A reconnaissance unit works from forest clearings, tracks and roofs, with no runway, no launcher and no room for a net. It needs a small unmanned observation aircraft with a fixed wing that takes off and lands vertically, flies out fast enough to hold its own in wind, and sends back live pictures from a steerable camera. Two soldiers carry it by vehicle and one of them rigs it, often in gloves. It lands on short grass, sometimes with a little sideways drift. It carries a red lamp on the left and a green one on the right. The unit's chargers and spares are for 22.2 V packs.

It is a middle-priced professional product: cost matters, but a lost mission costs more. The maker is a small plastics-printing and light metalworking shop. It lays up no composite laminate, and it can print no piece longer than 450 mm.

| Need | Target or limit |
|---|---|
| Yearly volume | 80 aircraft |
| Take-off mass | at most 7.5 kg |
| Span | at most 2.4 m |
| Longest assembly when taken apart | at most 1.4 m |
| Time aloft | 1.5 h |
| Cruise speed | at least 20 m/s |
| Supply; power in cruise | 22.2 V; 260 W |
| Payload on the camera mount | 0.45 kg |
| Camera's view | all round; from 10° above the horizon ahead to straight down |
| Room under the camera, in any position | at least 80 mm |
| Load factor, in flight and on touchdown | 5 |
| Air temperature | −10 to 50 °C |
| Rigging and battery change | one person, no tools |

# The design

**What an hour and a half costs**

Energy decides the layout, so I start there. My design mass is 6.5 kg. A first tally with wiring comes to about 6.8 kg, and I work with that or with the 7.5 kg limit.

Four 356 mm rotors sweep 0.40 m². Holding 66.7 N on them takes 552 W ideally and about 980 W from the battery. Hovering for 1.5 h would need 1,470 Wh, so a plain multirotor is out. On a wing with a lift-to-drag ratio of 10 and a drive that is 60% efficient, 22 m/s takes 66.7 / 10 × 22 / 0.6 = 245 W. Equipment adds about 20 W.

For the change from hover to wing I weigh tilting rotors against separate ones. Tilting saves dead weight, but each tilt joint carries flight loads, and one propeller pitch must serve both hover and 22 m/s. I take four fixed lift rotors and a tail pusher. The price is 0.64 kg of idle lift drives in cruise.

The flight needs 265 W × 1.5 h plus two minutes of hover, about 430 Wh. A 16 Ah pack at 22.2 V holds 355 Wh, so I take 22 Ah: 488 Wh and 2.05 kg.

**Where everything sits**

The wing spans 2.18 m over its winglets and has 0.35 m² in plan. At 20 m/s and 7.5 kg it needs a lift coefficient of 73.6 / (245 × 0.35) = 0.86. Sections like this stall near 1.2 and the whole wing somewhat earlier, so the margin must be measured in flight.

The lift rotors stand on two booms at y ±266, near x 309 and −285. Their midpoint, x 12, is also close to a quarter of the mean chord, so the centre of mass belongs there. The tail is long, so the battery must lie forward, centred at x 229 above the camera. Two stops fix its place.

The 14 inch lift propellers clear the body by about 13 mm in plan; 15 inch ones would leave almost nothing. The rear discs pass over the wing's trailing edge with about 15 mm of height.

A V-tail needs two panels and two servos. Three fin legs stand the aircraft up: two under the booms and one under the tail.

**Shells without laminate**

Moulds for shells this size don't pay at 80 aircraft a year. I print the skins in PA12 by powder sintering, in lengths under 450 mm, and bond them on laps. PA12 has roughly a sixtieth of a carbon tube's stiffness, so bought carbon tubes carry the bending.

At 5 g and 7.5 kg, 157 N of lift acts on each wing outside the root, 448 mm from the inner end of the body's sleeve. That is 70 N m. The 20 × 18 main spar has a section modulus of 270 mm³, giving 260 MPa. The wing's own weight relieves this by more than the winglet adds. I expect such a tube to take about twice that, and a sample must prove it.

One 20 mm tube can't run to the tip, because the wing is only 19.6 mm thick at y 620. A 16 × 14 tube therefore lies beside the main spar from y 132 and runs on to 665. It sees about 200 MPa where the main spar ends. A thinner tube bonded inside it reaches y 823.

Carbon hardly shrinks in the cold and PA12 does. Over 660 mm and 30 K the plastic loses about 2 mm, so the loose main spar has 2.8 mm of room at each end. Otherwise the wings would no longer seat.

**Booms, rotors and legs**

Each boom is a 20 × 18 tube under the wing. One rotor's full 28 N, 258 mm ahead of the nearest wing clamp, puts 27 MPa into the plain tube. A 5 g touchdown puts about 163 N on one front leg, 58 mm ahead of that clamp: 35 MPa. The slots raise this locally. At the widest, the 10 mm cable slots, about 160 mm³ of section modulus is left: at most 9.5 N m / 160 mm³ = 59 MPa, or some 180 MPa with a threefold notch factor. I expect about 520 MPa of the plain tube; a slotted sample must confirm the rest. Fourteen milled 6061 clamps hold wing, legs and motor seats; printed keys stop wing and legs from twisting on the tube, and a pin does so for each seat.

The motor seats are milled from 6061 because each also houses its speed controller and carries away its heat. In the hover a rotor needs about 195 W at 5,600 rpm, or 0.33 N m; the 4012 motor gives 0.4 N m continuously. Four times 28 N is 112 N, 1.52 times the weight at 7.5 kg.

The pusher needs about 210 W at the shaft, some 0.3 N m near 6,500 rpm, against 0.5 N m rated. Its bearings pass the thrust into a turned aluminium firewall.

**Control surfaces**

Each surface is 340 mm long and about 36 mm deep. Full cruise pressure over all of it gives 296 Pa × 0.0122 m² × 18 mm = 0.065 N m. The servo is rated at 0.2 N m, and arm and horn are both 11 mm, so the torque passes one to one. The ailerons turn on a steel wire that draws out under the winglet. The ruddervators turn on a bonded carbon rod, so a worn tail panel is changed whole.

**The camera under the chin**

Two direct-drive gimbal motors pan ±180° and tilt from 20° up to 90° down. The head is balanced, so the motors mostly fight wind. On the lens hood that is about 0.09 N at 33 mm, or 3 mN m, against 35 and 20 mN m rated. A slip ring saves the wires from winding up. The turret rides on four silicone dampers of 1.1 N/mm; with 0.22 kg that is about 23 Hz, far below the rotors' 93 Hz in the hover.

**Wires, building and rigging**

A power board feeds each wing, the pusher and a fused carrier board with the autopilot. One connector in each wing root mates as the wing slides home. Its socket floats 0.4 mm, so it follows the plug to where the spars put it.

The shop bonds the body, fits the pusher, lowers the finished turret through the front hatch, then adds boards and harnesses. Each wing is bonded and its looms are laid in, then boom, leg and lift motors are clamped on. Battery tray and hatches come last.

In the field the spars go through the body, the wings slide on, and one thumb screw under the centre hatch holds each. The tail panels snap in. The battery and its plug, which is the main switch, lie under the latched front hatch. The rear hatch is screwed down along both edges, because it closes the tail boom against twist.

**Check against the brief**

- Volume: to be tested against the shop's machine hours; the printed shells need no moulds at 80 a year. Price: not costed.
- Mass: 6.5 kg by design, 6.8 kg by tally, about 7.3 kg with the full payload on top. Not shown yet: the 0.25 kg left is only 3%, and my tally can be out by more. A complete aircraft must be weighed before release.
- Span: met, 2.18 m.
- Longest assembly: met, 1.27 m from pitot tip to spinner.
- Time aloft: to be tested. At 22 m/s the sum uses 88% of the pack, or 94% with the full payload, at 20 m/s 81% or 86%, and a cold pack gives less, so in frost it must go in warm.
- Cruise speed: 22 m/s planned, but 20 m/s to save power; to be tested.
- Supply: met, 22.2 V. Cruise power: missed by my sum, except at the design mass. I get 254 W at 6.5 kg, 265 W at 6.8 kg and about 281 W with the full payload; to be tested. Cruise must drop to 20 m/s: 71.1 / 10 × 20 / 0.6 + 20 = 257 W with the full payload. My guesses at drag and drive can be out by more than those 3 W, so a flight at that weight must prove it.
- Payload: missed at the full load factor. With 0.45 kg on top of the turret the dampers sag 1.5 mm in level flight, but 5 g asks 7.5 mm and a damper has only 2.2 mm free between its stud and nut, so they bottom. They must go to 5 N/mm each, for 5 × 6.6 / 20 = 1.65 mm; the bare turret then rides at 48 Hz, and its picture must be tested. The payload also moves the centre of mass about 17 mm forward. Each front motor then needs about 0.375 N m in the hover, close under its 0.4 N m, so its heat must be measured at 50 °C and the tail's trim worked out.
- View: met ahead, where the pitot tip cuts the line of sight at about 14° up and the nose at about 16°. Missed in part to the rear, where the legs stand in the picture. Can the buyer live with that, if the aircraft turns to clear the view?
- Room under the camera: met, 90 mm at the worst tilt, and still 82 mm if a hard touchdown presses the 8 mm dampers flat.
- Load factor: the spars hold on paper. Bonds, printed sleeves and the legs in a drifting landing are to be tested.
- Temperature: spar room is provided; the pack at −10 °C and the PA12 at 50 °C are to be tested.
- Rigging: met, no tools. The small hatch tabs and flush tail latches are to be tested in gloves.
- Lamps: red under the left wing tip, green under the right.

Some weak spots remain. Losing one lift rotor in the hover loses the aircraft. Four more drives would make it 7.9 kg with the full payload, so people must keep outside a circle worked out from its hover height and drift. The motor feeds have no fuses. Each needs one, sized by test to carry the peaks and blow before its wires burn. A wing can draw 50 A for seconds through contacts rated at 40 A. That makes (50 / 40)² = 1.6 times their rated heat, though the steady hover, at 980 / 22.2 / 2 = 22 A, makes only 0.3 times; how warm the peaks leave them must be measured in 50 °C air. The stiffer dampers and the fuses are not in the model that follows, and hold up its release. The pusher's tips pass 52 mm above the ground, so the autopilot must be set to keep it stopped during take-off and landing. The slip ring sits only 2.5 mm under the battery tray, which a drop test must clear.

design.py (build123d, millimetres) builds the pieces and their assembly, and ends with product, the parts list, where each made piece names the folder of its shop programs. Its other words: bodies: what moves as one, the first standing still; joins: how the copies of a body hold; joints: a tree, each at 0 in the pose drawn; loops: pins that close a linkage; order: each copy with the way it comes from, and how far; show: about six seconds of the product at work; yearly: how many are made in a year; spec: the ratings, loads, sizes and flows of such a product; drives: what moves each axis; tools: tool points with their payload; balances: it walks, flies, swims or balances; harnesses: wires and cables with their ends, holds and runs, cut to length. Part 1 of 4:

FILE: design.py
"""Lift-and-cruise VTOL observation drone. X forward from the main spar, Y to the left wing, Z up from the feet."""
import functools
import math
from bisect import bisect

from build123d import *


ADD, CUT = Mode.ADD, Mode.SUBTRACT
SIDES = {"Left": 1, "Right": -1}
FAR = 1500  # beyond every piece

# x, half width and height of the upper chine, the same of the lower chine, top, belly
HULL = [(-672, 24, 228, 23, 206, 242, 192), (-640, 28, 231, 25, 202, 248, 187), (-600, 33, 233, 27, 199, 255, 181),
        (-530, 41, 236, 33, 196, 264, 173), (-445, 51, 238, 41, 195, 270, 167), (-350, 62, 238, 50, 195, 275, 163),
        (-250, 71, 238, 57, 196, 280, 163), (-110, 78, 238, 63, 197, 284, 163), (50, 80, 238, 65, 198, 287, 163),
        (170, 80, 237, 65, 198, 289, 163), (240, 79, 234, 64, 197, 289, 164), (290, 76, 226, 61, 193, 285, 166),
        (345, 68, 214, 53, 188, 273, 169), (412, 47, 203, 33, 183, 244, 174), (450, 29, 198, 19, 185, 222, 179),
        (475, 14, 195, 9, 189, 206, 185), (490, 3.5, 194, 3, 192, 196.5, 189.5)]
DOME = 0.66  # how full the back is
WALL = 1.2
LAP, BOND = 8, 0.15  # length and glue line of a lap
TAIL_END, TAIL_JOINT, REAR_JOINT, FRONT_JOINT, NOSE_JOINT, NOSE_TIP = -672, -446, -192, 168, 412, 490
PITOT_Z, PITOT_OUT, PITOT_D = 193, 38, 3
PITOT_IN, NIPPLE = 18, 18
SEAM = 0.4
# Hatches and chin fairing: their edges seen from the side
FRONT_HATCH = [(175, 310), (192, 251), (285, 246), (345, 237), (394, 227), (422, 310)]
LONG_HATCH = [(-434, 310), (-430, 247), (-190, 254), (-110, 263), (30, 263), (110, 254), (150, 253), (153, 310)]
CHIN, CHIN_T = [(181, 150), (184, 194), (285, 191), (378, 182), (415, 160)], 1.1
HATCH_SPLIT = -206  # the long hatch is two lengths
FRONT_HATCH_ENDS, CENTRE_HATCH_ENDS = (181, 401.5), (152, HATCH_SPLIT)  # x of tongue and latch
REAR_HATCH_SCREWS = [(-412, 256.5), (-349, 258.5), (-286, 260.5), (-223, 262)]  # x and z; screwed along both edges, it closes the tail boom against twist
KEEPER_X, KEEPER_Z, KEEPER_W, TONGUE_T = 6.5, 8, 30, 5  # a keeper's face from the hatch's edge, its depth and width; the tongue under it
LIP_H, LIP_T, LIP_LEAD = 2, 1.7, 0.7  # lips locate a hatch at its latch, so that the tongue slides as the body bends
CLIP_W, CLIP_T, CLIP_GAP, CLIP_DEEP, CLIP_CATCH, CLIP_TAB = 16, 1.8, 5, 18, 1.4, 4  # the latch's U-spring lets go at 4 N
COAMING, COAMING_T, HATCH_BOSS, HEAD_SUNK, FRAME_DEEP, FRAME_T = 5, 2.8, 5.5, 0.5, 8, 1.5
NOSE_SCREWS = [(y, 204) for y in (-32, 32)]

# ---- Wing
INCIDENCE, CAMBER = 2.9, 0.025
ROOT_Y, MID_Y, OUTER_Y, WINGLET_Y, TIP_Y = 120, 380, 620, 972, 980
WING = {ROOT_Y: (72, -145, 239, 0.13), TIP_Y: (39, -90, 230, 0.11)}  # leading edge, trailing edge, height at the spar, thickness
FAIRING = [(52, 150, -190, 237, 0.145), (72, 118, -170, 238, 0.14), (92, 88, -153, 239, 0.135), (106, 76, -147, 239, 0.131)]
# y, z, leading edge, trailing edge, cant
WINGLET = [(992, 232, 36, -90, 22), (1003, 240, 23, -94, 45), (1024, 267, -12, -106, 51), (1048, 296, -53, -121, 51),
           (1072, 325, -95, -136, 51), (1084, 340, -119, -144, 51), (1090, 347, -137, -148, 51)]
WINGLET_SOLID = 310  # it is solid above this height
SKIN, RIB, EDGE = 0.9, 1.2, 0.9  # skin, ribs and trailing edge of the flying surfaces
SLIP, REAMED = 2 * BOND, 0.05  # play across a sleeve as sintered, in which a tube is bonded, and across a reamed one
MAIN_SPAR, REAR_SPAR = (0, 238, 20, 330), (-68, 233, 12, 250)  # x, z, diameter, y of the sleeve's end
SPAR_PLAY, SLEEVE_Y = 0.1, 66  # body and wings are reamed in one jig; where the body's sleeves begin
SPAR_SHORT = 2.5  # each end stops short of its sleeve's floor, for body and wings shrink in the cold and carbon does not
SPAR_LINE = ((25, 132), (7.5, 823))  # in plan
OUTER_SPAR, TIP_SPAR = (16, SPAR_LINE[0][1], 665), (13.9, 575, SPAR_LINE[1][1])
SPLICES, SPAR_WEB = ((ROOT_Y, 156), (290, MAIN_SPAR[3] + 3)), 4  # blocks that tie the outer spar's sleeve to the main spar's; the web to both skins
CONDUIT, CONDUIT_OFFSET = (6, 175, 645), (-50, 0, -1.5)  # from the root plug to the servo bay, beside the spar
LAMP_DUCT, LAMP_DUCT_D = ((-24, 726), (14, 908)), 5  # from the servo bay to the lamp
ROOT_PLUG, ROOT_SCREW, ROOT_WALL, ROOT_GRIP = (-36, 237), (36, 239), 3, 54  # x and z on the root rib
PLUG_FLANGE, PLUG_BODY, PLUG_PITCH, PLUG_HOLE, PLUG_NOSE, PLUG_BACK = (39.1, 12.5), (26, 9), 33.3, 3.05, 6.1, 11  # D-sub 7W2, shell A
PLUG_SUNK, PLUG_FLOAT, BUSH_D, BUSH_PROUD = 6.7 / 2, 0.4, 3.3, 0.5  # mated flanges lie 6.7 apart, IEC 60807; the socket floats on two bushes
PLUG_CUPS = {"A1": (-6.86, 0), "A2": (6.86, 0), "1": (-1.39, 1.42), "2": (1.39, 1.42), "3": (-2.77, -1.42), "4": (0, -1.42), "5": (2.77, -1.42)}
WING_RIBS, TAIL_RIBS = (185, 251, 290, 331, 440, 500, 560, 640, 730, 820, 885, 956), (92, 170, 246, 325)
RIB_HOLES, LOOM_WAY, DRAIN_D = (0.62, 0.68), 16, 4  # powder ways, as shares of the chord ahead of and behind the spar; the loom's way behind the conduit
LAMP_AT, LAMP, LAMP_H = (24, 930, 228), (12, 34), 12
LAMP_SCREW = (0, 10, -3)

# ---- V-tail, in its own frame: Y along the panel
TAIL_ANGLE, TAIL_Z, TAIL_ROOT, TAIL_THICK = 48.5, 224, 53, 0.12
TAIL = {TAIL_ROOT: (-491, -642), 402: (-556, -649)}
TAIL_TIP = [(413, -559, -649, 0.115), (422, -566, -650, 0.105), (428, -578, -650, 0.085), (432, -600, -650, 0.05)]
TAIL_TUBE_X, TAIL_TUBE_D, TAIL_TUBE, TAIL_PIN_D = -548, 8, (10, 250), 3
TAIL_PIN_X, TAIL_PLUG_X, TAIL_LATCH_X, LATCH_LONG, BARB = -594, -570, -529, 22, 1.6
TAIL_SOCKETS = [(TAIL_TUBE_X, TAIL_TUBE_D, 46), (TAIL_PIN_X, TAIL_PIN_D, 11)]  # x, diameter and depth in the body
LATCH_W, LATCH_Z, LATCH_PAD, LATCH_NOSE, LATCH_ROOM, LATCH_WINDOW = 12, (4.7, 6.7), 8, 5, 4, 14  # the barb is a flush pad, which a fingertip sinks with 4 N

# ---- Control surfaces, in a hinge frame: origin on the hinge line at the horn, Y along the hinge
AILERON_HINGE, RUDDER_HINGE = ((-73, 626), (-58, 966)), ((-610, 59), (-615, 399))
SURFACE_LONG, HORN_AT, KNUCKLE_AT, HINGE_GAP, HINGE_D = 340, 82, 190, 0.7, 2
HINGE_LAND, HINGE_OUT, HINGE_LOCK, LOCK_DEEP = 6, 380, -HORN_AT - 3.3, 4.4  # reamed length in each end; the aileron's wire and its set screw
HINGE_ROOM = 2  # beyond the tip of the ruddervator's rod, for the panel shrinks in the cold and carbon does not
HORN_RIB = 4  # ties the horn to both skins
HORN, LINK, ROD_D, ROD_HOLE, ROD_BEND, ROD_OFFSET, ROD_TAIL = 11, 34, 1.5, 1.55, 2.25, 3.4, 2.8
SERVO_X, SERVO_Y, SERVO_T, SERVO_LUGS = (16, 40), (-30, -4), 8, [(12.5, -17), (43.5, -17)]
SERVO_TIP_ROOM = 1  # behind the servo's inserts, which end close under the skin
BAY_X, BAY_Y, BAY_CORNER = (8, 50), (-36, 8), 5

# ---- Booms, in the boom frame: X along the tube
BOOM_Y, BOOM_Z, BOOM_PITCH, BOOM_D = 266, 212, 1, 20
ROTOR_X = {"front": 310, "rear": -284}
PYLON_X, PYLON_CLAMPS, LEG_CLAMPS, SADDLE_W = (-104, 61), (-90, 52), (78, 135, 175), 24
BOOM_SLOTS, BOOM_SLOT, BOOM_SHORT, GUARD_T = (-60, -14), (30, 10), 17, 0.7  # cable slots; the tube's end short of the rotor's axis; rubber on the slots' edges
CLAMP_W, CLAMP_T, CLAMP_EAR, CLAMP_PITCH, CLAMP_SPAN, CLAMP_GAP = 8, 3, 5, 32, 40, 0.5  # at 280 N a screw, a clamp holds 2.7 N m
PYLON_KEYS, LEG_KEYS, KEY_W = [(12, 56)], [(86, 127), (143, 167)], 4  # ends of the keys that keep boom and leg from twisting
SEAT_BORE, SEAT_PIN_X, SEAT_PIN_D, SEAT_PIN_LONG = BOOM_D + 0.1, -22, 3, 6  # the pin enters a notch in the tube's end, and sets the rotor upright
SEAT_D, SEAT_H, SEAT_WALL, SEAT_ROOF, SEAT_CLAMP, SEAT_SLEEVE, SEAT_TONGUE = 44, 24, 2, 3, -48, -28, -53
SEAT_POSTS, SEAT_POST_D, SEAT_SLOT_X, END_CAP_BORE = [(0, 18.5), (0, -18.5)], 6, 15.5, 10
SEAT_SLOT, SEAT_WIRE_WAY, SEAT_TAP, SHAFT_RELIEF, COVER_T, LIFT_ESC = (11, 6), 16, 4, 9, 1, (16, 24, 6)
END_CAP_D, END_CAP_H, END_CAP_SPIGOT = 14, 11, END_CAP_BORE - 0.06
LIFT_D, LIFT_H, LIFT_PCD, LIFT_PROP, LIFT_PITCH, PROP_HOLES, HUB_H = 44, 26, 25, 356, 140, 12, 6  # a 14 x 5.5 inch propeller keeps clear of body and wing

# ---- Legs: z, leading edge, trailing edge, thickness
FOOT_H, FOOT_PLUG = 12, 6
FRONT_LEG = [(FOOT_H, 150, 69, 0.12), (190, 174, 67, 0.12)]
LEG_FLARE = [(198, 176, 66, 0.135), (205, 179, 64, 0.16), (211, 181, 63, 0.185)]
LEG_WEBS = (104, 134)  # x of the upright webs that keep a front leg's flanks from buckling
TAIL_LEG = [(FOOT_H, -565, -637, 0.12), (168, -540, -639, 0.12)]
TENONS, TENON_W, TENON_T, TENON_H, TENON_SCREW, KEEL_Y = (-588, -560), 16, 6, 18, 5, 5.3
KEEL_FRAMES, KEEL_FRAME_T, KEEL_FLOOR = (TENONS[0], TAIL_TUBE_X), 2, 14  # x, thickness and depth over the belly of the frames that take the tail leg's side load
AERIAL_X, AERIAL_Z, AERIAL_W, COAX_X = -585, (30, 135), 14, -574

# ---- Pusher
PUSHER_Z, PUSHER_D, PUSHER_H, PUSHER_PROP, PUSHER_PITCH, PUSHER_HUB, PUSHER_STUD, PUSHER_PARK = 217, 42, 38, 330, 254, 10, 16, 37
PUSHER_HOLES = [(12.5, 0), (-12.5, 0), (0, 9.5), (0, -9.5)]  # the 19 x 25 cross of 35 mm outrunners
FIREWALL_D, FIREWALL_RIM, FIREWALL_T, FIREWALL_DEEP, FIREWALL_BORE = 40, 46, 3, 10, 31
FIREWALL_SCREWS, FIREWALL_SCREW_AT, FIREWALL_HEADS, FIREWALL_WIRES = (0, 120, 240), 5, 25, (-7.5, -7.5)
SPINNER_D, SPINNER_H, SPINNER_RIM, SPINNER_TIP, SPINNER_R = 18, 17, 3, 1.5, 20
SPINNER_TAP, TOMMY_Z, TOMMY_D = 7, 12.5, 2.5

# ---- Camera turret, in its own frame: origin where pan and tilt axes cross
TURRET_X, TURRET_Z, YOKE_R, YOKE_TOP, YOKE_ROOF, CHEEK_Y = 290, 130, 32, 41, 29.5, 21
HEAD_R, HEAD_Y, LID_Y, LENS_X, HOOD_D = 28, 20, -13, 38, 25
PAN_D, PAN_H, PAN_PCD, TILT_D, TILT_H, TILT_PCD = 35, 14, 22, 26, 10, 14
DAMPERS, DAMPER_D, DAMPER_H, PLATE_T = [(x, y) for x in (-36, 36) for y in (-20, 20)], 14, 8, 2  # 1.1 N/mm each: the turret rides at 23 Hz
WEIGHTS, WEIGHT_D, WEIGHT_Y = [(-19.7, -8.5), (-19.7, 8.5)], 8.5, (-8.5, 13.5)  # they balance the head about the tilt axis
CAP_D, CAP_Y = 8, (30.5, 31.7)  # each cheek opens on the tilt axis, for the wires and the iron
CHEEK_SCREWS, CHEEK_PEGS, LID_SCREWS = [(-9, 35), (9, 35)], [(-17, 35), (17, 35)], [(-22, 0), (11, 19), (11, -19)]  # x and z
PIN_D, PIN_BORE, PIN_COLLAR, PIN_SPIGOT, BEARING_D, BEARING_W = 8, 5.5, 10, 2.5, 16, 5  # bearing 688
BEARING_SEAT = BEARING_D + 0.03  # reamed; the ring is bonded
CAMERA_X, CAMERA_W, WINDOW_D, WINDOW_T, SLIP_RING_D, DUCT, TIE_BAR = (8, 24), 14, 22, 2, 8.5, 6, 2.4

# ---- Equipment
BATTERY, BATTERY_X, STRAPS, STRAP_W = (174, 78, 68), 229, (222, 272), 16
TRAY_X, TRAY_W, TRAY_Z, TRAY_T, TRAY_STEP = (178, 352), 100, 194, 3, 5
BATTERY_STOPS = [BATTERY_X + way * (BATTERY[0] / 2 + 0.5) for way in (-1, 1)]
TRAY_SCREWS = [(203, -44), (203, 44), (346, -26), (346, 26)]
BOARD_T, BOARD_CORNER, MODULE_HOLE = 1.6, 3, 2.2
POWER_AT, POWER_BOARD, POWER_HOLES = (86, 0, 177), (80, 76), [(x, y) for x in (-35, 35) for y in (-33, 33)]
POWER_OUTLETS = {"J2": 19.5, "J3": 0, "J4": -19.5}  # y of the sockets for left wing, pusher and right wing
CARRIER_AT, CARRIER_BOARD, CARRIER_HOLES = (-112, 0, 192), (130, 92), [(x, y) for x in (-60, 60) for y in (-41, 41)]
CARRIER_FRONT = {"J1": -15, "J2": 29.5, "J3": -29.5, "J4": 16.5, "J5": 5.5, "J6": -3.3}  # y of the sockets on its front and rear edges
CARRIER_REAR = {"J7": 30.5, "J8": 20.5, "J9": 9, "J10": -4, "J11": -19.5, "J12": -29.5}
AUTOPILOT_X, AUTOPILOT, AUTOPILOT_HOLES = -26, (38, 38, 22), [(x, y) for x in (-15, 15) for y in (-15, 15)]
MEZZANINE = (6, 17, 3.5)  # a mated low-profile 2 x 13 pair of 1.27 pitch
RADIO_AT, RADIO, GNSS_AT, GNSS = (-383, 0, 173), (60, 44, 18), (-322, 0, 242), (40, 40, 14)
RADIO_SINK, ESC_SINK, RADAR_FACE, FIN_H = 13, 8, 6.5, 6  # how far each reaches down through the belly
EAR, EAR_T = 5, 2  # each unit's two ears: their holes' distance from the case, their thickness
RADAR_AT, RADAR = (-125, 0, 170), (44, 34, 10)
ESC_AT, ESC = (-262, 0, 170), (66, 34, 11)
CONTROLLER_AT, CONTROLLER = (218, 0, 176), (50, 36, 12)  # lies across the body
AIRSPEED_AT, AIRSPEED = (362, 0, 179), (18, 20, 12)
BUTTON_AT, BUTTON_D = (-12, 0, 164), 12
# Tops of the bridges to which the body's harnesses are tied
TIES = {"left 1": (36, 46, 192), "left 2": (150, 36, 186), "left 3": (290, 44, 186), "right 1": (36, -44, 200), "right 2": (-245, -34, 200),
        "left root": (-10, 34, 184), "right root": (-10, -34, 184), "feed 1": (-80, -25, 178), "feed 2": (-160, -24, 177), "phase 1": (-362, -31, 186),
        "phase 2": (-430, -26, 188), "tail 1": (-260, 22, 194), "tail 2": (-430, 0, 202), "coax": (-431, 26, 186), "radio tie": (-312, 10, 188),
        "main 1": (280, -56, 206), "main 2": (190, -57, 206)}

# ---- Fasteners. Thread: head diameter, head height, key, clearance hole, insert length
METRIC = {2: (3.8, 2, 1.5, 2.4, 3), 2.5: (4.5, 2.5, 2, 2.9, 4), 3: (5.5, 3, 2.5, 3.4, 4), 4: (7, 4, 3, 4.5, 6)}
SUNK_HEAD = 6.72  # ISO 10642 M3


# ======== Features
def block(xs, ys, zs, mode=ADD):
    """A box between the given limits."""
    low = [min(v) for v in (xs, ys, zs)]
    add(Solid.make_box(*(abs(v[1] - v[0]) for v in (xs, ys, zs)), Plane(low)), mode=mode)


def rod(start, end, d, mode=ADD):
    """A round boss or hole from one point to another."""
    way = Vector(end) - Vector(start)
    add(Solid.make_cylinder(d / 2, way.length, Plane(Vector(start), z_dir=way)), mode=mode)


def insert_hole(at, way, m, room=1.5):
    """Seat of a heat-set insert, with room for the screw's tip."""
    rod(at, Vector(at) + Vector(way) * (METRIC[m][4] + room), m + 1, CUT)


def insert_holes(frames):
    """Seats of M3 inserts, each sunk from its frame's origin."""
    with Locations(*frames):
        insert_hole((0, 0, 0), (0, 0, -1), 3)


def countersink(at, way, depth):
    """Clearance hole for an ISO 10642 M3 screw whose head ends at the given point."""
    at, way = Vector(at), Vector(way)
    rod(at, at + way * depth, METRIC[3][3], CUT)
    add(Solid.make_cone(SUNK_HEAD / 2, 1.5, SUNK_HEAD / 2 - 1.5, Plane(at, z_dir=way)), mode=CUT)
    rod(at, at - way * 4, SUNK_HEAD, CUT)


def lead_in(at, way, d, edge=1.0):
    add(Solid.make_cone(d / 2 + edge, d / 2, edge, Plane(Vector(at), z_dir=way)), mode=CUT)


def between(a, b, t):
    return [u + (v - u) * t for u, v in zip(a, b)]


def faired(rows, x):
    """The row at x, on curves through the given rows that never overshoot them."""
    rates = [[(v - u) / (b[0] - a[0]) for u, v in zip(a, b)] for a, b in zip(rows, rows[1:])]
    slopes = [rates[0], *([2 * p * q / (p + q) if p * q > 0 else 0 for p, q in zip(a, b)] for a, b in zip(rates, rates[1:])), rates[-1]]
    k = min(max(bisect([r[0] for r in rows], x) - 1, 0), len(rows) - 2)
    h = rows[k + 1][0] - rows[k][0]
    t = (x - rows[k][0]) / h
    return [(1 + 2 * t) * (1 - t) ** 2 * a + t * (1 - t) ** 2 * h * p + t * t * (3 - 2 * t) * b + t * t * (t - 1) * h * q
            for a, b, p, q in zip(rows[k], rows[k + 1], slopes[k], slopes[k + 1])]


def slab(shape, xs=(-FAR, FAR), ys=(-FAR, FAR), zs=(-FAR, FAR)):
    """What lies of a body between the given limits."""
    return shape & Solid.make_box(xs[1] - xs[0], ys[1] - ys[0], zs[1] - zs[0], Plane((xs[0], ys[0], zs[0])))


def other_hand(piece):
    with BuildPart() as twin:
        add(piece.mirror(Plane.XZ))
    return twin.part


# ======== Outer bodies
def hull_section(x, inset):
    """A domed back, two flat flanks between the chines, and a shallow belly."""
    _, w, chine, v, bilge, top, belly = faired(HULL, x)
    lean = [math.hypot(1, (b - a) / 2) * inset for a, b in zip(faired(HULL, x - 1), faired(HULL, x + 1))]
    w, v, top, belly, bilge = w - 1.1 * lean[1], v - 0.9 * lean[3], top - lean[5], belly + lean[6], bilge + 0.55 * inset
    crown, keel = chine + (top - chine) * 4 / 3, bilge + (belly - bilge) * 4 / 3
    return Wire([Edge.make_bezier((x, w, chine), (x, DOME * w, crown), (x, -DOME * w, crown), (x, -w, chine)),
                 Edge.make_line((x, -w, chine), (x, -v, bilge)),
                 Edge.make_bezier((x, -v, bilge), (x, -0.62 * v, keel), (x, 0.62 * v, keel), (x, v, bilge)),
                 Edge.make_line((x, v, bilge), (x, w, chine))])


@functools.cache
def hull(inset=0.0, start=TAIL_END, end=NOSE_JOINT, steps=26, past=1):
    """The body from start to end, and so many steps past it."""
    return Solid.make_loft([hull_section(start + (end - start) * k / steps, inset) for k in range(steps + past + 1)])


def hull_top(x):
    return round(faired(HULL, x)[5], 1)


def half_thickness(u, chord, thick):
    """NACA four-digit thickness at the share u of the chord, with a blunt trailing edge."""
    return 5 * thick * chord * (0.2969 * math.sqrt(u) - 0.126 * u - 0.3516 * u ** 2 + 0.2843 * u ** 3 - 0.1036 * u ** 4) + u * EDGE / 2


def mean_line(x, lead, trail, lifting):
    """Height of the mean line at x over its height at the spar; lifting runs from 0 (symmetric) to 1 (the wing's)."""
    arch = lambda at: 4 * CAMBER * (lead - at) * (at - trail) / (lead - trail)
    return lifting * (arch(x) - arch(0) + x * math.tan(math.radians(INCIDENCE)))


def aerofoil(lead, trail, thick, lifting=0.0, inset=0.0):
    """A section in the XZ plane; with inset, the room inside a skin that thick."""
    chord = lead - trail
    last = max(k / 500 for k in range(150, 501) if half_thickness(k / 500, chord, thick) >= inset + 0.4)
    nose = lead - 1.3 * inset
    faces = []
    for up in (1, -1):
        points = [Vector(nose, 0, mean_line(nose, lead, trail, lifting))]
        for k in range(1, 9):
            u = last * (k / 8) ** 2 + 1.3 * inset / chord * (1 - k / 8)
            slope = math.atan((half_thickness(u + 0.001, chord, thick) - half_thickness(u, chord, thick)) / (0.001 * chord))
            x = lead - u * chord - inset * math.sin(slope)
            points.append(Vector(x, 0, mean_line(x, lead, trail, lifting) + up * (half_thickness(u, chord, thick) - inset * math.cos(slope))))
        faces.append(points)
    outline = faces[0][::-1] + faces[1][1:]
    return Wire([Edge.make_spline(outline, parameters=list(range(17))), Edge.make_line(outline[-1], outline[0])])


def wing_row(y):
    return between(WING[ROOT_Y], WING[TIP_Y], (y - ROOT_Y) / (TIP_Y - ROOT_Y))


def wing_point(x, y, face=0):
    """A point on the wing's mean surface, or on its upper (1) or lower (-1) skin."""
    lead, trail, z, thick = wing_row(abs(y))
    return Vector(x, y, z + mean_line(x, lead, trail, 1) + face * half_thickness((lead - x) / (lead - trail), lead - trail, thick))


def wing_section(y, lead, trail, z, thick, inset=0.0):
    return Pos(0, y, z) * aerofoil(lead, trail, thick, 1, inset)


def wing(y0, y1, inset=0.0):
    return Solid.make_loft([wing_section(y, *wing_row(y), inset) for y in (y0, y1)], ruled=True)


@functools.cache
def fairing(inset=0.0):
    """The wing's stub, which flows into the body."""
    return Solid.make_loft([wing_section(*row, inset) for row in (*FAIRING, (ROOT_Y, *WING[ROOT_Y]))])


def tail_row(y):
    (y0, root), (y1, tip) = TAIL.items()
    return between(root, tip, (y - y0) / (y1 - y0))


def tail_point(x, y, face=0):
    lead, trail = tail_row(y)
    return Vector(x, y, face * half_thickness((lead - x) / (lead - trail), lead - trail, TAIL_THICK))


def tail(y0, y1, inset=0.0):
    return Solid.make_loft([Pos(0, y, 0) * aerofoil(*tail_row(y), TAIL_THICK, 0, inset) for y in (y0, y1)], ruled=True)


def fin(rows, inset=0.0):
    """An upright leg through rows of z, leading edge, trailing edge and thickness."""
    return Solid.make_loft([Pos(0, 0, z) * Rot(90, 0, 0) * aerofoil(lead, trail, thick, 0, inset) for z, lead, trail, thick in rows], len(rows) == 2)


def fin_row(rows, z):
    return between(*rows, (z - rows[0][0]) / (rows[1][0] - rows[0][0]))


def side_prism(outline, grow=0.0):
    """All that lies behind an outline seen from the side, with rounded corners."""
    rim = Wire.make_polygon([(x, -100, z) for x, z in outline])
    rim = Face(rim).fillet_2d(8, rim.vertices()).outer_wire()
    return Solid.extrude(Face(rim.offset_2d(grow) if grow else rim), (0, 200, 0))


# ======== Frames
def boom_frame(side):
    return Pos(0, side * BOOM_Y, BOOM_Z) * Rot(0, -BOOM_PITCH, 0)


def pod_frame(side, end):
    """At a lift motor's axis on the boom's centre line, X pointing away from the wing."""
    return boom_frame(side) * Pos(ROTOR_X[end], 0, 0) * Rot(0, 0, 0 if end == "front" else 180)


def tail_frame(side):
    return Pos(0, 0, TAIL_Z) * Rot(side * TAIL_ANGLE, 0, 0)


def hinge_frame(point, line, side=1):
    """In the wing's or tail panel's coordinates. On the right side, Y points inboard."""
    a, b = (Vector(p.X, side * p.Y, p.Z) for p in (point(*end) for end in line))
    along = (b - a).normalized()
    x, y = between(*line, HORN_AT / SURFACE_LONG)
    up = (point(x + LINK, y) - point(x, y)).cross(along * side)
    return Plane(a + along * HORN_AT, (along * side).cross(up), up).location


TURRET = Pos(TURRET_X, 0, TURRET_Z)
PUSHER = Plane((TAIL_END, 0, PUSHER_Z), (0, 0, 1), (-1, 0, 0)).location  # Z aft from the body's end, X up


# ======== Body
@functools.cache
def layer(outer, inner):
    """The body's skin between two depths."""
    return hull(outer) - hull(inner)


def ring_frame(x, thick=FRAME_T, deep=FRAME_DEEP):
    """A plate across the body with its middle open; taken from a section's room, it leaves a frame."""
    plate = Solid.make_box(thick, 2 * ROOT_Y, 200, Plane((x - thick / 2, -ROOT_Y, 120)))
    return plate - Solid.extrude(Pos(-thick, 0, 0) * Face(hull_section(x, deep)), (2 * thick, 0, 0))


def body_lap(x, way):
    """The spigot that reaches from a section's end into the next one."""
    return slab(layer(WALL + BOND, 2.6), sorted((x - way, x + way * (LAP - 0.5))))


def straight_lap(x):
    """The spigot on a section's front end, where the next one is wider."""
    root = slab(layer(WALL + BOND, 2.6), (x - 1, x))
    return Solid.extrude(root.faces().filter_by(GeomType.PLANE).sort_by(Axis.X)[0], (LAP, 0, 0))


def hatch_ends(xs):
    """On the body's back at both ends of a hatch: Z square to the skin, X into the hatch."""
    lean = lambda x: round(math.degrees(math.atan((hull_top(x - 5) - hull_top(x + 5)) / 10)))
    return [Pos(x, 0, hull_top(x)) * Rot(0, lean(x), 0 if x == min(xs) else 180) for x in xs]


def back_point(x, z, side):
    _, w, chine, _, _, top, _ = faired(HULL, x)
    s = math.sqrt((top - z) / (top - chine))
    return Vector(x, side * w * s * (3 + s * s + 3 * DOME * (1 - s * s)) / 4, z)


def edge_screw_frame(x, z, side):
    """On the body's back: Z square to the skin, X down the slope."""
    down, fore = back_point(x, z - 1, side) - back_point(x, z + 1, side), back_point(x + 1, z, side) - back_point(x - 1, z, side)
    return Plane(back_point(x, z, side), down, fore.cross(down) * side).location


EDGE_SCREWS = [edge_screw_frame(x, z, side) for x, z in REAR_HATCH_SCREWS for side in SIDES.values()]


def coaming(outline, fittings):
    """Taken from a section's room, these leave a thicker skin round a hatch, and what holds the hatch."""
    add(side_prism(outline, COAMING) - hull(COAMING_T), mode=CUT)
    add(fittings, mode=CUT)


def hatch_opening(outline, fittings):
    """Opens the body within the coaming, and sinks the ledge on which the hatch lies."""
    add(side_prism(outline, -COAMING) - fittings, mode=CUT)
    add(side_prism(outline) - hull(WALL + SEAM), mode=CUT)


def hatch_lug():
    with BuildPart() as lug:
        block((-5, 13), (-5, 5), (-HATCH_BOSS - 6.5, -HATCH_BOSS))
        block((7, 13), (-5, 5), (-HATCH_BOSS, 0))
    return lug.part


def keeper(latch=False):
    """Under a hatch's end: a bar for its tongue or latch, and two ledges for its feet, which drop behind lips at the latch."""
    with BuildPart() as bar:
        block((-2, 2 * KEEPER_X), (-KEEPER_W / 2, KEEPER_W / 2), (-KEEPER_Z, 1))
        block((KEEPER_X, FAR), (-KEEPER_W, KEEPER_W), (-HATCH_BOSS, 1), CUT)
        if latch:
            face, top = 2 * KEEPER_X - 1 + SLIP, LIP_H - HATCH_BOSS
            with BuildSketch(Plane.XZ):
                Polygon((face, -KEEPER_Z), (face + LIP_T, -KEEPER_Z), (face + LIP_T, top), (face + LIP_LEAD, top), (face, -HATCH_BOSS), align=None)
            extrude(amount=KEEPER_W / 2, both=True)
        block((KEEPER_X, FAR), (-CLIP_W / 2 - 1, CLIP_W / 2 + 1), (-KEEPER_Z, 1), CUT)
    return bar.part


def cross_bar(xs, zs):
    """Taken from a section's room, this leaves a bar from flank to flank."""
    block(xs, (-ROOT_Y, ROOT_Y), zs, CUT)


def ears(size):
    return [(way * (size[0] / 2 + EAR), 0) for way in (-1, 1)]


def spots(at, holes):
    return [Vector(at) + Vector(x, y, 0) for x, y in holes]


FRONT_POSTS = (spots((0, 0, TRAY_Z), TRAY_SCREWS) + spots((TURRET_X, 0, TURRET_Z + YOKE_TOP + PAN_H - DAMPER_H), DAMPERS)
               + spots(CONTROLLER_AT, [ear[::-1] for ear in ears(CONTROLLER)]) + spots(AIRSPEED_AT, ears(AIRSPEED)))
CENTRE_POSTS = spots(POWER_AT, POWER_HOLES) + spots(CARRIER_AT, CARRIER_HOLES) + spots(RADAR_AT, ears(RADAR))
REAR_POSTS = spots(RADIO_AT, ears(RADIO)) + spots(ESC_AT, ears(ESC))
GNSS_SEATS = spots(GNSS_AT, [ear[::-1] for ear in ears(GNSS)])


def posts(tops):
    """Taken from a section's room, these leave posts on its floor."""
    add([Solid.make_cylinder(4, top.Z - 150, Plane((top.X, top.Y, 150))) for top in tops], mode=CUT)


def tie_bridges(xs):
    """Taken from a section's room, these leave uprights with a slot for a cable tie."""
    upright = lambda x, y, z: Solid.extrude(Face(Wire.make_polygon([(x - 4, y + dy, h) for dy, h in ((-3.5, 150), (3.5, 150), (1.2, z), (-1.2, z))])), (8, 0, 0))
    add([upright(x, y, z) - Solid.make_box(4, 4, 2, Plane((x - 2, y - 2, z - 3.5))) for x, y, z in TIES.values() if xs[0] < x < xs[1]], mode=CUT)


def belly_window(at, size):
    with Locations(at):
        block((-size[0] / 2 + 2, size[0] / 2 - 2), (-size[1] / 2 + 2, size[1] / 2 - 2), (0, -20), CUT)


def plug_block():
    """Taken from a room, in a plug's frame: Z out of the root face."""
    block((-22, 22), (-8.5, 8.5), (-PLUG_BACK, 0), CUT)


def plug_seat(play):
    block(*((-v / 2 - play, v / 2 + play) for v in PLUG_FLANGE), (-PLUG_SUNK - 1, 1), CUT)
    block(*((-v / 2 - play, v / 2 + play) for v in PLUG_BODY), (-PLUG_BACK - 1, 0), CUT)
    for way in (-1, 1):
        insert_hole((way * PLUG_PITCH / 2, 0, -PLUG_SUNK - 1), (0, 0, -1), 2.5)


def plug_frame(side, facing):
    return Plane((ROOT_PLUG[0], side * ROOT_Y, ROOT_PLUG[1]), (1, 0, 0), (0, facing, 0)).location


def make_nose_cone():
    with BuildPart() as cone:
        add(hull(0, NOSE_JOINT, NOSE_TIP, 8, 0))
        with BuildPart(mode=CUT):
            add(hull(WALL + 0.4, NOSE_JOINT + LAP - 1, NOSE_TIP - PITOT_IN, 7, 0))
            add(slab(hull(WALL - BOND), (NOSE_JOINT - 1, NOSE_JOINT + LAP)))
            for y, z in NOSE_SCREWS:
                rod((NOSE_JOINT, y, z), (NOSE_TIP, y, z), 8, CUT)
        for y, z in NOSE_SCREWS:
            insert_hole((NOSE_JOINT, y, z), (1, 0, 0), 3)
        rod((NOSE_TIP - 20, 0, PITOT_Z), (NOSE_TIP + 1, 0, PITOT_Z), PITOT_D + SLIP, CUT)
    return cone.part


def turret_opening():
    rod((TURRET_X, 0, 150), (TURRET_X, 0, 185), 2 * YOKE_R + 4, CUT)
    block((TURRET_X, TURRET_X + LENS_X + 1), (-HOOD_D / 2 - 1, HOOD_D / 2 + 1), (150, 185), CUT)  # the lens passes here as the turret goes in


def make_chin_fairing():
    with BuildPart() as chin:
        add(layer(-CHIN_T, -BOND) & side_prism(CHIN))
        turret_opening()
    return chin.part


def make_front_body():
    tongue, latch = hatch_ends(FRONT_HATCH_ENDS)
    ends, keepers = (FRONT_JOINT, NOSE_JOINT), [tongue * keeper(), latch * keeper(latch=True)]
    with BuildPart() as body:
        add(slab(hull(), ends))
        with BuildPart(mode=CUT):
            add(slab(hull(WALL), (FRONT_JOINT - 5, NOSE_JOINT - 2)))  # leaves the nose bulkhead
            coaming(FRONT_HATCH, keepers)
            add(ring_frame(FRONT_JOINT, 4), mode=CUT)
            posts(FRONT_POSTS)
            tie_bridges(ends)
        hatch_opening(FRONT_HATCH, keepers)
        add([body_lap(FRONT_JOINT, -1), body_lap(NOSE_JOINT, 1)])
        turret_opening()
        rod((NOSE_JOINT - 3, 0, 202), (NOSE_JOINT + 1, 0, 202), 36, CUT)  # way for the pitot hoses
        for y, z in NOSE_SCREWS:
            rod((NOSE_JOINT - 3, y, z), (NOSE_JOINT + 1, y, z), METRIC[3][3], CUT)
        insert_holes(FRONT_POSTS)
    return body.part


def make_centre_body():
    ends, keepers = (REAR_JOINT, FRONT_JOINT), [hatch_ends(CENTRE_HATCH_ENDS)[0] * keeper()]
    stub_room = slab(fairing(WALL), ys=(0, ROOT_Y - ROOT_WALL))
    screw_x, screw_z = ROOT_SCREW
    with BuildPart() as body:
        add(slab(hull(), ends))
        add([fairing(), fairing().mirror(Plane.XZ)])
        with BuildPart(mode=CUT):
            add(slab(hull(WALL), (REAR_JOINT - 1, FRONT_JOINT + 1)))
            add([stub_room, stub_room.mirror(Plane.XZ)])
            coaming(LONG_HATCH, keepers)
            for x, z, d, _ in (MAIN_SPAR, REAR_SPAR):
                add(slab(ring_frame(x), zs=(0, 258)), mode=CUT)
                for side in SIDES.values():
                    rod((x, side * SLEEVE_Y, z), (x, side * ROOT_Y, z), d + 2.6, CUT)  # spar sleeve
            for side in SIDES.values():
                rod((screw_x, side * (ROOT_Y - ROOT_GRIP), screw_z), (screw_x, side * ROOT_Y, screw_z), 9, CUT)
                with Locations(plug_frame(side, side)):
                    plug_block()
            cross_bar((BATTERY_STOPS[0] - 5, BATTERY_STOPS[0]), (TRAY_Z - 1, TRAY_Z + 12))  # the battery's rear stop, with a ledge under its end
            block((BATTERY_STOPS[0], BATTERY_STOPS[0] + 10), (-28, 28), (TRAY_Z - 1, TRAY_Z + TRAY_T), CUT)
            posts(CENTRE_POSTS)
            tie_bridges(ends)
            rod(Vector(BUTTON_AT) + (0, 0, 2.5), Vector(BUTTON_AT) - (0, 0, 5), BUTTON_D + 8, CUT)
        hatch_opening(LONG_HATCH, keepers)
        for x, z, d, _ in (MAIN_SPAR, REAR_SPAR):
            rod((x, -ROOT_Y, z), (x, ROOT_Y, z), d + SPAR_PLAY, CUT)
            for side in SIDES.values():
                lead_in((x, side * ROOT_Y, z), (0, -side, 0), d)
        rod((screw_x, -ROOT_Y, screw_z), (screw_x, ROOT_Y, screw_z), METRIC[4][3], CUT)
        for side in SIDES.values():
            with Locations(plug_frame(side, side)):
                plug_seat(PLUG_FLOAT + 0.2)
        belly_window(RADAR_AT, RADAR)
        with Locations(BUTTON_AT):
            rod((0, 0, 5), (0, 0, -5), BUTTON_D + 0.3, CUT)
            rod((0, 0, 0), (0, 0, -5), BUTTON_D + 3, CUT)
        insert_holes(CENTRE_POSTS)
    return body.part


def make_rear_body():
    ends, hoop = (TAIL_JOINT, REAR_JOINT), slab(ring_frame(HATCH_SPLIT, 12, 6.5), zs=(246, FAR))  # the hoop lies under the hatches' joint
    fittings = [hoop, hatch_ends(CENTRE_HATCH_ENDS)[1] * keeper(latch=True), *(frame * hatch_lug() for frame in EDGE_SCREWS)]
    with BuildPart() as body:
        add(slab(hull(), ends))
        with BuildPart(mode=CUT):
            add(slab(hull(WALL), (TAIL_JOINT - 1, REAR_JOINT + 5)))
            coaming(LONG_HATCH, fittings)
            add(ring_frame(REAR_JOINT, 4), mode=CUT)
            cross_bar((GNSS_AT[0] - 4, GNSS_AT[0] + 4), (GNSS_AT[2] - 7, GNSS_AT[2]))
            posts(REAR_POSTS)
            tie_bridges(ends)
        hatch_opening(LONG_HATCH, fittings)
        add(straight_lap(REAR_JOINT) - side_prism(LONG_HATCH, COAMING + 0.5))
        with Locations(*EDGE_SCREWS):  # room for the hatch's bosses
            block((0, 5.5), (-5.5, 5.5), (-HATCH_BOSS, 0), CUT)
            insert_hole((0, 0, -HATCH_BOSS), (0, 0, -1), 3)
        belly_window(ESC_AT, ESC)
        belly_window(RADIO_AT, RADIO)
        insert_holes(REAR_POSTS + GNSS_SEATS)
    return body.part


def tail_stub_frame(side):
    """The panel's frame with Y outward on both sides."""
    return tail_frame(side) * Rot(0 if side > 0 else 180, 0, 0)


def tail_plug_seat():
    """Both halves of the tail's connector are bonded in while they are mated."""
    block((TAIL_PLUG_X - 4 - BOND, TAIL_PLUG_X + 4 + BOND), (TAIL_ROOT - 4, TAIL_ROOT + 3), (-1.3 - BOND, 1.3 + BOND), CUT)


def make_tail_body():
    leg_top = TAIL_LEG[1][0]
    with BuildPart() as body:
        add(slab(hull(), (TAIL_END - 1, TAIL_JOINT)))
        add([tail_stub_frame(side) * tail(14, TAIL_ROOT) for side in SIDES.values()])
        add(fin([TAIL_LEG[1], fin_row(TAIL_LEG, 200)]))  # keel
        with BuildPart(mode=CUT):
            add(slab(hull(WALL), (TAIL_END + FIREWALL_DEEP, TAIL_JOINT + 5)))
            add([tail_stub_frame(side) * tail(16, TAIL_ROOT - ROOT_WALL, WALL) for side in SIDES.values()])
            add([ring_frame(TAIL_JOINT, 4), *(ring_frame(x, KEEL_FRAME_T) for x in KEEL_FRAMES)], mode=CUT)
            for x in KEEL_FRAMES:
                cross_bar((x - KEEL_FRAME_T / 2, x + KEEL_FRAME_T / 2), (leg_top, round(faired(HULL, x)[6]) + KEEL_FLOOR))
            tie_bridges((TAIL_END, TAIL_JOINT))
            block((TAIL_TUBE_X - 1, TAIL_TUBE_X + 1), (-60, 60), (TAIL_Z, 300), CUT)  # web between the sockets
            block((TENONS[0] - 10, TENONS[1] + 10), (-5.5, 5.5), (leg_top, leg_top + TENON_H + 4), CUT)
            for side in SIDES.values():
                with Locations(tail_stub_frame(side)):
                    rod((TAIL_TUBE_X, TAIL_TUBE[0] - 2, 0), (TAIL_TUBE_X, TAIL_ROOT, 0), TAIL_TUBE_D + 3, CUT)
                    rod((TAIL_PIN_X, TAIL_ROOT - 10, 0), (TAIL_PIN_X, TAIL_ROOT, 0), 6, CUT)
        add(straight_lap(TAIL_JOINT))
        for side in SIDES.values():
            with Locations(tail_stub_frame(side)):
                for x, d, depth in TAIL_SOCKETS:
                    rod((x, TAIL_ROOT - depth, 0), (x, TAIL_ROOT, 0), d + REAMED, CUT)
                    lead_in((x, TAIL_ROOT, 0), (0, -1, 0), d, 0.5)
                tail_plug_seat()
            with BuildSketch(Plane(tail_frame(side) * Plane.YZ.offset(TAIL_LATCH_X).location)):  # latch tongue with its barb
                (under, over), tip = LATCH_Z, LATCH_LONG + LATCH_PAD + LATCH_NOSE
                tongue = [(-1, under), (tip, under), (tip, over - 0.5), (LATCH_LONG + LATCH_PAD, over + BARB), (LATCH_LONG, over + BARB), (LATCH_LONG, over), (-1, over)]
                Polygon(*[(side * (TAIL_ROOT + y), z) for y, z in tongue][::side], align=None)
            extrude(amount=LATCH_W / 2, both=True)
        for x in TENONS:
            block((x - TENON_W / 2 - SLIP, x + TENON_W / 2 + SLIP), (-TENON_T / 2, TENON_T / 2 + SLIP), (leg_top, leg_top + TENON_H + 0.5), CUT)
            countersink((x, -KEEL_Y, leg_top + TENON_SCREW), (0, 1, 0), 8.8)
        block((COAX_X - 4, COAX_X + 4), (-2.5, 2.5), (leg_top, leg_top + TENON_H + 5), CUT)
        with Locations(PUSHER):
            rod((0, 0, 1), (0, 0, -FIREWALL_DEEP - 1), FIREWALL_D + 0.35, CUT)
        for angle in FIREWALL_SCREWS:
            with Locations(PUSHER * Rot(0, 0, angle)):
                countersink((FIREWALL_HEADS, 0, -FIREWALL_SCREW_AT), (-1, 0, 0), 7)
    return body.part


def hatch_tongue():
    face, under = KEEPER_X + 0.7, -KEEPER_Z - 0.2
    with BuildSketch() as tongue:
        Polygon((3, under), (3, under - TONGUE_T), (face + TONGUE_T, under - TONGUE_T), (face + TONGUE_T, 0), (face, 0), (face, under - 0.5), (4, under), align=None)
    return extrude(Plane.XZ * tongue.sketch, CLIP_W / 2, both=True, mode=Mode.PRIVATE)


def hatch_clip():
    """A U-spring whose barb hooks under the keeper, and whose tab stands through the hatch to be pushed and lifted."""
    face, under, r = KEEPER_X + 1, -KEEPER_Z - BOND, CLIP_GAP / 2 + CLIP_T
    with BuildSketch() as clip:
        with Locations((face + r, 0)):
            SlotCenterToCenter(2 * CLIP_DEEP, 2 * r, 90)
            SlotCenterToCenter(2 * CLIP_DEEP, CLIP_GAP, 90, mode=CUT)
        Polygon((0, CLIP_TAB), (face + r, CLIP_TAB), (face + r, -1), (FAR, -1), (0, FAR), align=None, mode=CUT)
        Polygon((KEEPER_X - CLIP_CATCH, under), (KEEPER_X - CLIP_CATCH, under - 0.8), (face, under - 6), (face, under), align=None)
        Polygon((face - 2, CLIP_TAB), (face - 2, CLIP_TAB - 1), (face, CLIP_TAB - 1.6), (face, CLIP_TAB), align=None)
    return extrude(Plane.XZ * clip.sketch, CLIP_W / 2, both=True, mode=Mode.PRIVATE)


def latched_hatch(outline, ends, xs=(-FAR, FAR)):
    tongue, latch = hatch_ends(ends)
    with BuildPart() as lid:
        add(tongue * hatch_tongue())
        with Locations(tongue, latch):
            for side in SIDES.values():  # feet
                block((KEEPER_X + SLIP, 2 * KEEPER_X - 1), (side * (CLIP_W / 2 + 2), side * (KEEPER_W / 2 - 1)), (-HATCH_BOSS, 0))
        add(hull(0.6), mode=Mode.INTERSECT)
        add(slab(layer(0, WALL) & side_prism(outline, -SEAM), xs))
        with Locations(latch):
            block((KEEPER_X + 0.5, KEEPER_X + 1 + CLIP_T + CLIP_GAP), (-CLIP_W / 2 - 0.5, CLIP_W / 2 + 0.5), (-4, 1), CUT)
        add((latch * Solid.make_box(8, KEEPER_W - 2, 4, Plane((KEEPER_X + 1 + CLIP_T + CLIP_GAP, 1 - KEEPER_W / 2, -4)))) & hull(0.6))  # the spring's root
        add(latch * hatch_clip())
    return lid.part


def make_front_hatch():
    return latched_hatch(FRONT_HATCH, FRONT_HATCH_ENDS)


def make_centre_hatch():
    return latched_hatch(LONG_HATCH, CENTRE_HATCH_ENDS, (HATCH_SPLIT + SEAM, FAR))


def make_rear_hatch():
    with BuildPart() as lid:
        add(slab(layer(0, WALL) & side_prism(LONG_HATCH, -SEAM), (-FAR, HATCH_SPLIT)))
        with Locations(*EDGE_SCREWS):
            rod((0, 0, -0.8), (0, 0, -HATCH_BOSS), 9)
            countersink((0, 0, -HEAD_SUNK), (0, 0, -1), HATCH_BOSS)
    return lid.part


# ======== Wing and tail
def surface_ends(point, line, trailing):
    """For both ends of a control surface, in its hinge frame: y, the nose's radius, and the trailing edge."""
    back = hinge_frame(point, line).inverse()
    return [(at, (point(x, y, 1) - point(x, y)).Z, (back * Pos(point(trailing(y), y))).position)
            for at, (x, y) in zip((-HORN_AT, SURFACE_LONG - HORN_AT), line)]


AILERON = surface_ends(wing_point, AILERON_HINGE, lambda y: wing_row(y)[1])
RUDDERVATOR = surface_ends(tail_point, RUDDER_HINGE, lambda y: tail_row(y)[1])
KNUCKLE_Y, HINGE_ROD = KNUCKLE_AT - HORN_AT, (-HORN_AT - 5, SURFACE_LONG - HORN_AT + 5)


def cove(ends, wall=0.0, end_wall=0.0):
    """The cut-out for a control surface."""
    (y0, r0, _), (y1, r1, _) = ends
    y0, y1 = y0 - HINGE_GAP - end_wall, y1 + HINGE_GAP + end_wall
    corners = [(r0 + HINGE_GAP + wall, y0), (r1 + HINGE_GAP + wall, y1), (-60, y1), (-60, y0)]
    return Solid.extrude(Face(Wire.make_polygon([(x, y, -20) for x, y in corners])), (0, 0, 40))


def hinge_walls(ends):
    """Taken from a panel's room: the wall round the cove, the rim of the servo bay and the servo's bosses."""
    add(cove(ends, 1.5, 8), mode=CUT)
    block((BAY_X[0] - 3, BAY_X[1] + RIB), (BAY_Y[0] - RIB, BAY_Y[1] + RIB), (-20, -SERVO_T / 2 + 1.5), CUT)
    for x, y in SERVO_LUGS:
        rod((x, y, 0.75), (x, y, 20), 6.5, CUT)


def bay_outline(inset):
    with BuildSketch() as outline:
        RectangleRounded(*(b - a - 2 * inset for a, b in (BAY_X, BAY_Y)), BAY_CORNER - inset)
    return outline.sketch


def hinge_cuts(ends, through=False):
    """The cove with its middle knuckle, the hinge's bore, reamed where it opens to the outside, and the servo bay."""
    add(cove(ends), mode=CUT)
    rod((0, KNUCKLE_Y - 3, 0), (0, KNUCKLE_Y + 3, 0), 5.4)
    block((0, 6), (KNUCKLE_Y - 3, KNUCKLE_Y + 3), (-2, 2))
    rod((0, HINGE_ROD[0] - 12, 0), (0, HINGE_ROD[1] + 12 * through, 0), HINGE_D + REAMED, CUT)
    rod((0, 0, 0), (0, KNUCKLE_Y + 4 if through else HINGE_ROD[1] + HINGE_ROOM, 0), HINGE_D + SLIP, CUT)
    for ledge, z in ((0, -SERVO_T / 2), (RIB, -2)):
        add(Solid.extrude(Pos(sum(BAY_X) / 2, sum(BAY_Y) / 2, z) * bay_outline(ledge).face(), (0, 0, -20)), mode=CUT)
    for x, y in SERVO_LUGS:
        insert_hole((x, y, 0.75), (0, 0, 1), 2, SERVO_TIP_ROOM)


def spar_point(y, offset=(0, 0, 0)):
    a, b = (wing_point(*end) for end in SPAR_LINE)
    return a + (b - a) * ((y - a.Y) / (b.Y - a.Y)) + Vector(offset)


def loom_point(y):
    return wing_point(round(spar_point(y, CONDUIT_OFFSET).X) - LOOM_WAY, y)


def rib_hole(y):
    lead, trail, _, thick = wing_row(y)
    return round(0.42 * thick * (lead - trail))

def powder_ways(y):
    """Centres and diameters of a rib's holes in the nose cell and, behind the rear spar, in the tail cell."""
    nose, rear = (wing_point(round(share * x), y) for share, x in zip(RIB_HOLES, wing_row(y)))
    return [(nose, rib_hole(y))] + [(rear, 8)] * (y < REAR_SPAR[3])


def wing_ribs(y0, y1):
    """Taken from a panel's room: ribs that hold the conduit and are open to every cell."""
    for y in (y for y in WING_RIBS if y0 < y < y1):
        with BuildSketch(Plane.XZ.offset(-y)) as rib:
            with Locations((0, spar_point(y).Z)):
                Rectangle(400, 60)
            for at, d in [*powder_ways(y), (spar_point(y, CONDUIT_OFFSET), CONDUIT[0] + SLIP)] + [(loom_point(y), rib_hole(y))] * (y < CONDUIT[2]):
                with Locations((at.X, at.Z)):
                    Circle(d / 2, mode=CUT)
        extrude(rib.sketch, RIB / 2, both=True, mode=CUT)


def spar_web(y0, y1):
    """Taken from a panel's room: the web by which the spar is bonded to both skins."""
    corners = [(spar_point(y).X + way * SPAR_WEB / 2, y, 200) for y, way in ((y0, -1), (y0, 1), (y1, 1), (y1, -1))]
    add(Solid.extrude(Face(Wire.make_polygon(corners)), (0, 0, 70)), mode=CUT)


def spar_bore(d, y0, y1):
    rod(spar_point(y0), spar_point(y1 + SLIP), d + SLIP, CUT)


def key_outlines(keys, play=0.0):
    with BuildSketch() as outlines:
        for x0, x1 in keys:
            with Locations(((x0 + x1) / 2, 0)):
                SlotOverall(x1 - x0 - play, KEY_W - play)
    return outlines.sketch


def boom_keys(frame, keys, way):
    """Keys that reach from a saddle through the boom's wall, on the side that way points to."""
    extrude(frame * Pos(0, 0, way * (BOOM_D / 2 - 1.5)) * key_outlines(keys, 0.2), way * 3.2)


def wing_lap(y, way):
    """The hollow spigot that reaches from a panel's closed end into the next panel."""
    add(wing(*sorted((y - way, y + way * (LAP - 0.5))), SKIN + BOND))
    add(slab(wing(*sorted((y - 4 * way, y + way * LAP)), 2 * SKIN + 0.3), (0.5 * wing_row(y)[1], FAR)), mode=CUT)


def clamp_pad(x, way):
    """Ears for a boom clamp, on the side of the tube that way points to."""
    half = [(CLAMP_SPAN / 2, CLAMP_GAP), (CLAMP_SPAN / 2, 7), (5, 16)]
    gusseted = [(x - CLAMP_W / 2 - 0.5, side * y, way * z) for side in (1, -1) for y, z in half[::side]]
    add(Solid.extrude(Face(Wire.make_polygon(gusseted)), (CLAMP_W + 1, 0, 0)))
    for y in (-CLAMP_PITCH / 2, CLAMP_PITCH / 2):
        insert_hole((x, y, way * CLAMP_GAP), (0, 0, way), 3)


@functools.cache
def make_left_inner_wing():
    screw_x, screw_z = ROOT_SCREW
    with BuildPart() as panel:
        add(wing(ROOT_Y, MID_Y))
        with BuildSketch(Plane(boom_frame(1)).offset(CLAMP_GAP)):  # pylon
            with Locations((sum(PYLON_X) / 2, 0)):
                RectangleRounded(PYLON_X[1] - PYLON_X[0], SADDLE_W, 4)
        extrude(amount=20)
        with BuildPart(mode=CUT):
            add(wing(ROOT_Y + ROOT_WALL, MID_Y - 2, SKIN))
            wing_ribs(ROOT_Y, MID_Y)
            for x, z, d, half in (MAIN_SPAR, REAR_SPAR):  # sleeves and shear webs
                rod((x, ROOT_Y, z), (x, half + 3, z), d + 2.6, CUT)
                block((x - RIB / 2, x + RIB / 2), (ROOT_Y, half + 2), (z - 20, z + 20), CUT)
            rod(spar_point(ROOT_Y), spar_point(MID_Y), OUTER_SPAR[0] + 3.4, CUT)
            for ys in SPLICES:
                block((MAIN_SPAR[0], spar_point(ys[0]).X), ys, (MAIN_SPAR[1] - 6, MAIN_SPAR[1] + 6), CUT)
            spar_web(MAIN_SPAR[3] + 1, MID_Y)
            for xs in ((0, 80), (-150, -78)):  # ribs over the pylon's clamps
                block(xs, (BOOM_Y - 1, BOOM_Y + 1), (200, 270), CUT)
            with Locations(loom_point(BOOM_Y)):  # the boom's loom is glued to this pad
                block((-3, 3), (-8, 4), (5, 20), CUT)
            rod((screw_x, ROOT_Y, screw_z), (screw_x, ROOT_Y + 9, screw_z), 10, CUT)
            with Locations(plug_frame(1, -1)):
                plug_block()
        wing_lap(MID_Y, 1)
        add(slab(wing(MID_Y - 6, MID_Y + LAP - 1, SKIN + 0.5), [spar_point(MID_Y).X + x for x in (-12, 12)]))  # collar that carries the sleeve through the lap
        for x, z, d, half in (MAIN_SPAR, REAR_SPAR):
            rod((x, ROOT_Y, z), (x, half + SLIP, z), d + SPAR_PLAY, CUT)
            rod((x, ROOT_Y, z), (x, half + 4, z), d - 4, CUT)
            lead_in((x, ROOT_Y, z), (0, 1, 0), d)
        spar_bore(*OUTER_SPAR)
        rod(spar_point(ROOT_Y - 1), spar_point(OUTER_SPAR[1] + 1), 10, CUT)
        for at, d in ((wing_point(screw_x + 15, ROOT_Y), 11), powder_ways(ROOT_Y)[1], *powder_ways(BOOM_Y - 2)):
            rod(at, at + (0, ROOT_WALL + 1, 0), d, CUT)
        insert_hole((screw_x, ROOT_Y, screw_z), (0, 1, 0), 4)
        with Locations(plug_frame(1, -1)):
            plug_seat(0.2)
        with Locations(boom_frame(1)):
            for x in PYLON_CLAMPS:
                clamp_pad(x, 1)
            rod((-200, 0, 0), (200, 0, 0), BOOM_D, CUT)
            block((PYLON_CLAMPS[0] + 8, PYLON_CLAMPS[1] - 8), (-10.5, 10.5), (0, 11.5), CUT)
            block((BOOM_SLOTS[0] - 4, BOOM_SLOTS[1] + 1), (-10.5, 10.5), (0, 18), CUT)  # cable way into the wing
        boom_keys(boom_frame(1), PYLON_KEYS, 1)
    return panel.part


@functools.cache
def make_left_middle_wing():
    with BuildPart() as panel:
        add(wing(MID_Y, OUTER_Y))
        with BuildPart(mode=CUT):
            add(wing(MID_Y - 1, OUTER_Y + 1, SKIN))
            wing_ribs(MID_Y, OUTER_Y)
            spar_web(MID_Y + LAP, OUTER_Y - LAP)
        spar_bore(*OUTER_SPAR)
    return panel.part


@functools.cache
def make_left_outer_wing():
    hinge, duct = hinge_frame(wing_point, AILERON_HINGE), [wing_point(*end) for end in LAMP_DUCT]
    with BuildPart() as panel:
        add(wing(OUTER_Y, WINGLET_Y))
        with BuildPart(mode=CUT):
            add(wing(OUTER_Y + 2, WINGLET_Y - 2, SKIN))
            wing_ribs(OUTER_Y, WINGLET_Y)
            spar_web(OUTER_Y, TIP_SPAR[2] - 3)
            rod(*duct, LAMP_DUCT_D + 2 * SKIN, CUT)
            with Locations(hinge):
                hinge_walls(AILERON)
            with Locations(LAMP_AT):
                block(*((-v / 2 - RIB, v / 2 + RIB) for v in LAMP), (-10, RIB), CUT)
                rod(LAMP_SCREW, Vector(LAMP_SCREW) + (0, 0, 20), 6.5, CUT)
        wing_lap(OUTER_Y, -1)
        wing_lap(WINGLET_Y, 1)
        spar_bore(*OUTER_SPAR)
        spar_bore(*TIP_SPAR)
        rod(*duct, LAMP_DUCT_D, CUT)
        with Locations(hinge):
            hinge_cuts(AILERON, through=True)
            rod((0, HINGE_LOCK, METRIC[2][4] - LOCK_DEEP), (0, HINGE_LOCK, -10), 3, CUT)  # seat of the set screw's insert
            rod((0, HINGE_LOCK, 0), (0, HINGE_LOCK, -10), 2.1, CUT)
        with BuildSketch(Plane(LAMP_AT)):
            SlotOverall(LAMP[1] + 0.3, LAMP[0] + 0.3, rotation=90)
        extrude(amount=-10, mode=CUT)
        with Locations(LAMP_AT):
            block((-3.5, 3.5), (-15, 4), (0, 2), CUT)
            insert_hole((*LAMP_SCREW[:2], 0), (0, 0, 1), 2)
    return panel.part


def winglet(inset=0.0):
    bent = [Pos(0, y, z) * Rot(cant, 0, 0) * aerofoil(lead, trail, 0.1, max(0, 1 - cant / 45), min(inset, (lead - trail) / 20 - 0.5))
            for y, z, lead, trail, cant in WINGLET]
    return Solid.make_loft([wing_section(TIP_Y, *WING[TIP_Y], inset), *bent])


@functools.cache
def make_left_winglet():
    with BuildPart() as tip:
        add(winglet())
        add(wing(WINGLET_Y, TIP_Y))
        add(wing(WINGLET_Y - 1, TIP_Y, SKIN), mode=CUT)
        add(slab(winglet(SKIN + 0.5), zs=(0, WINGLET_SOLID)), mode=CUT)
        with Locations(hinge_frame(wing_point, AILERON_HINGE)):  # the aileron's hinge wire is drawn out here
            rod((0, 0, 0), (0, HINGE_OUT, 0), HINGE_D + 1, CUT)
    return tip.part
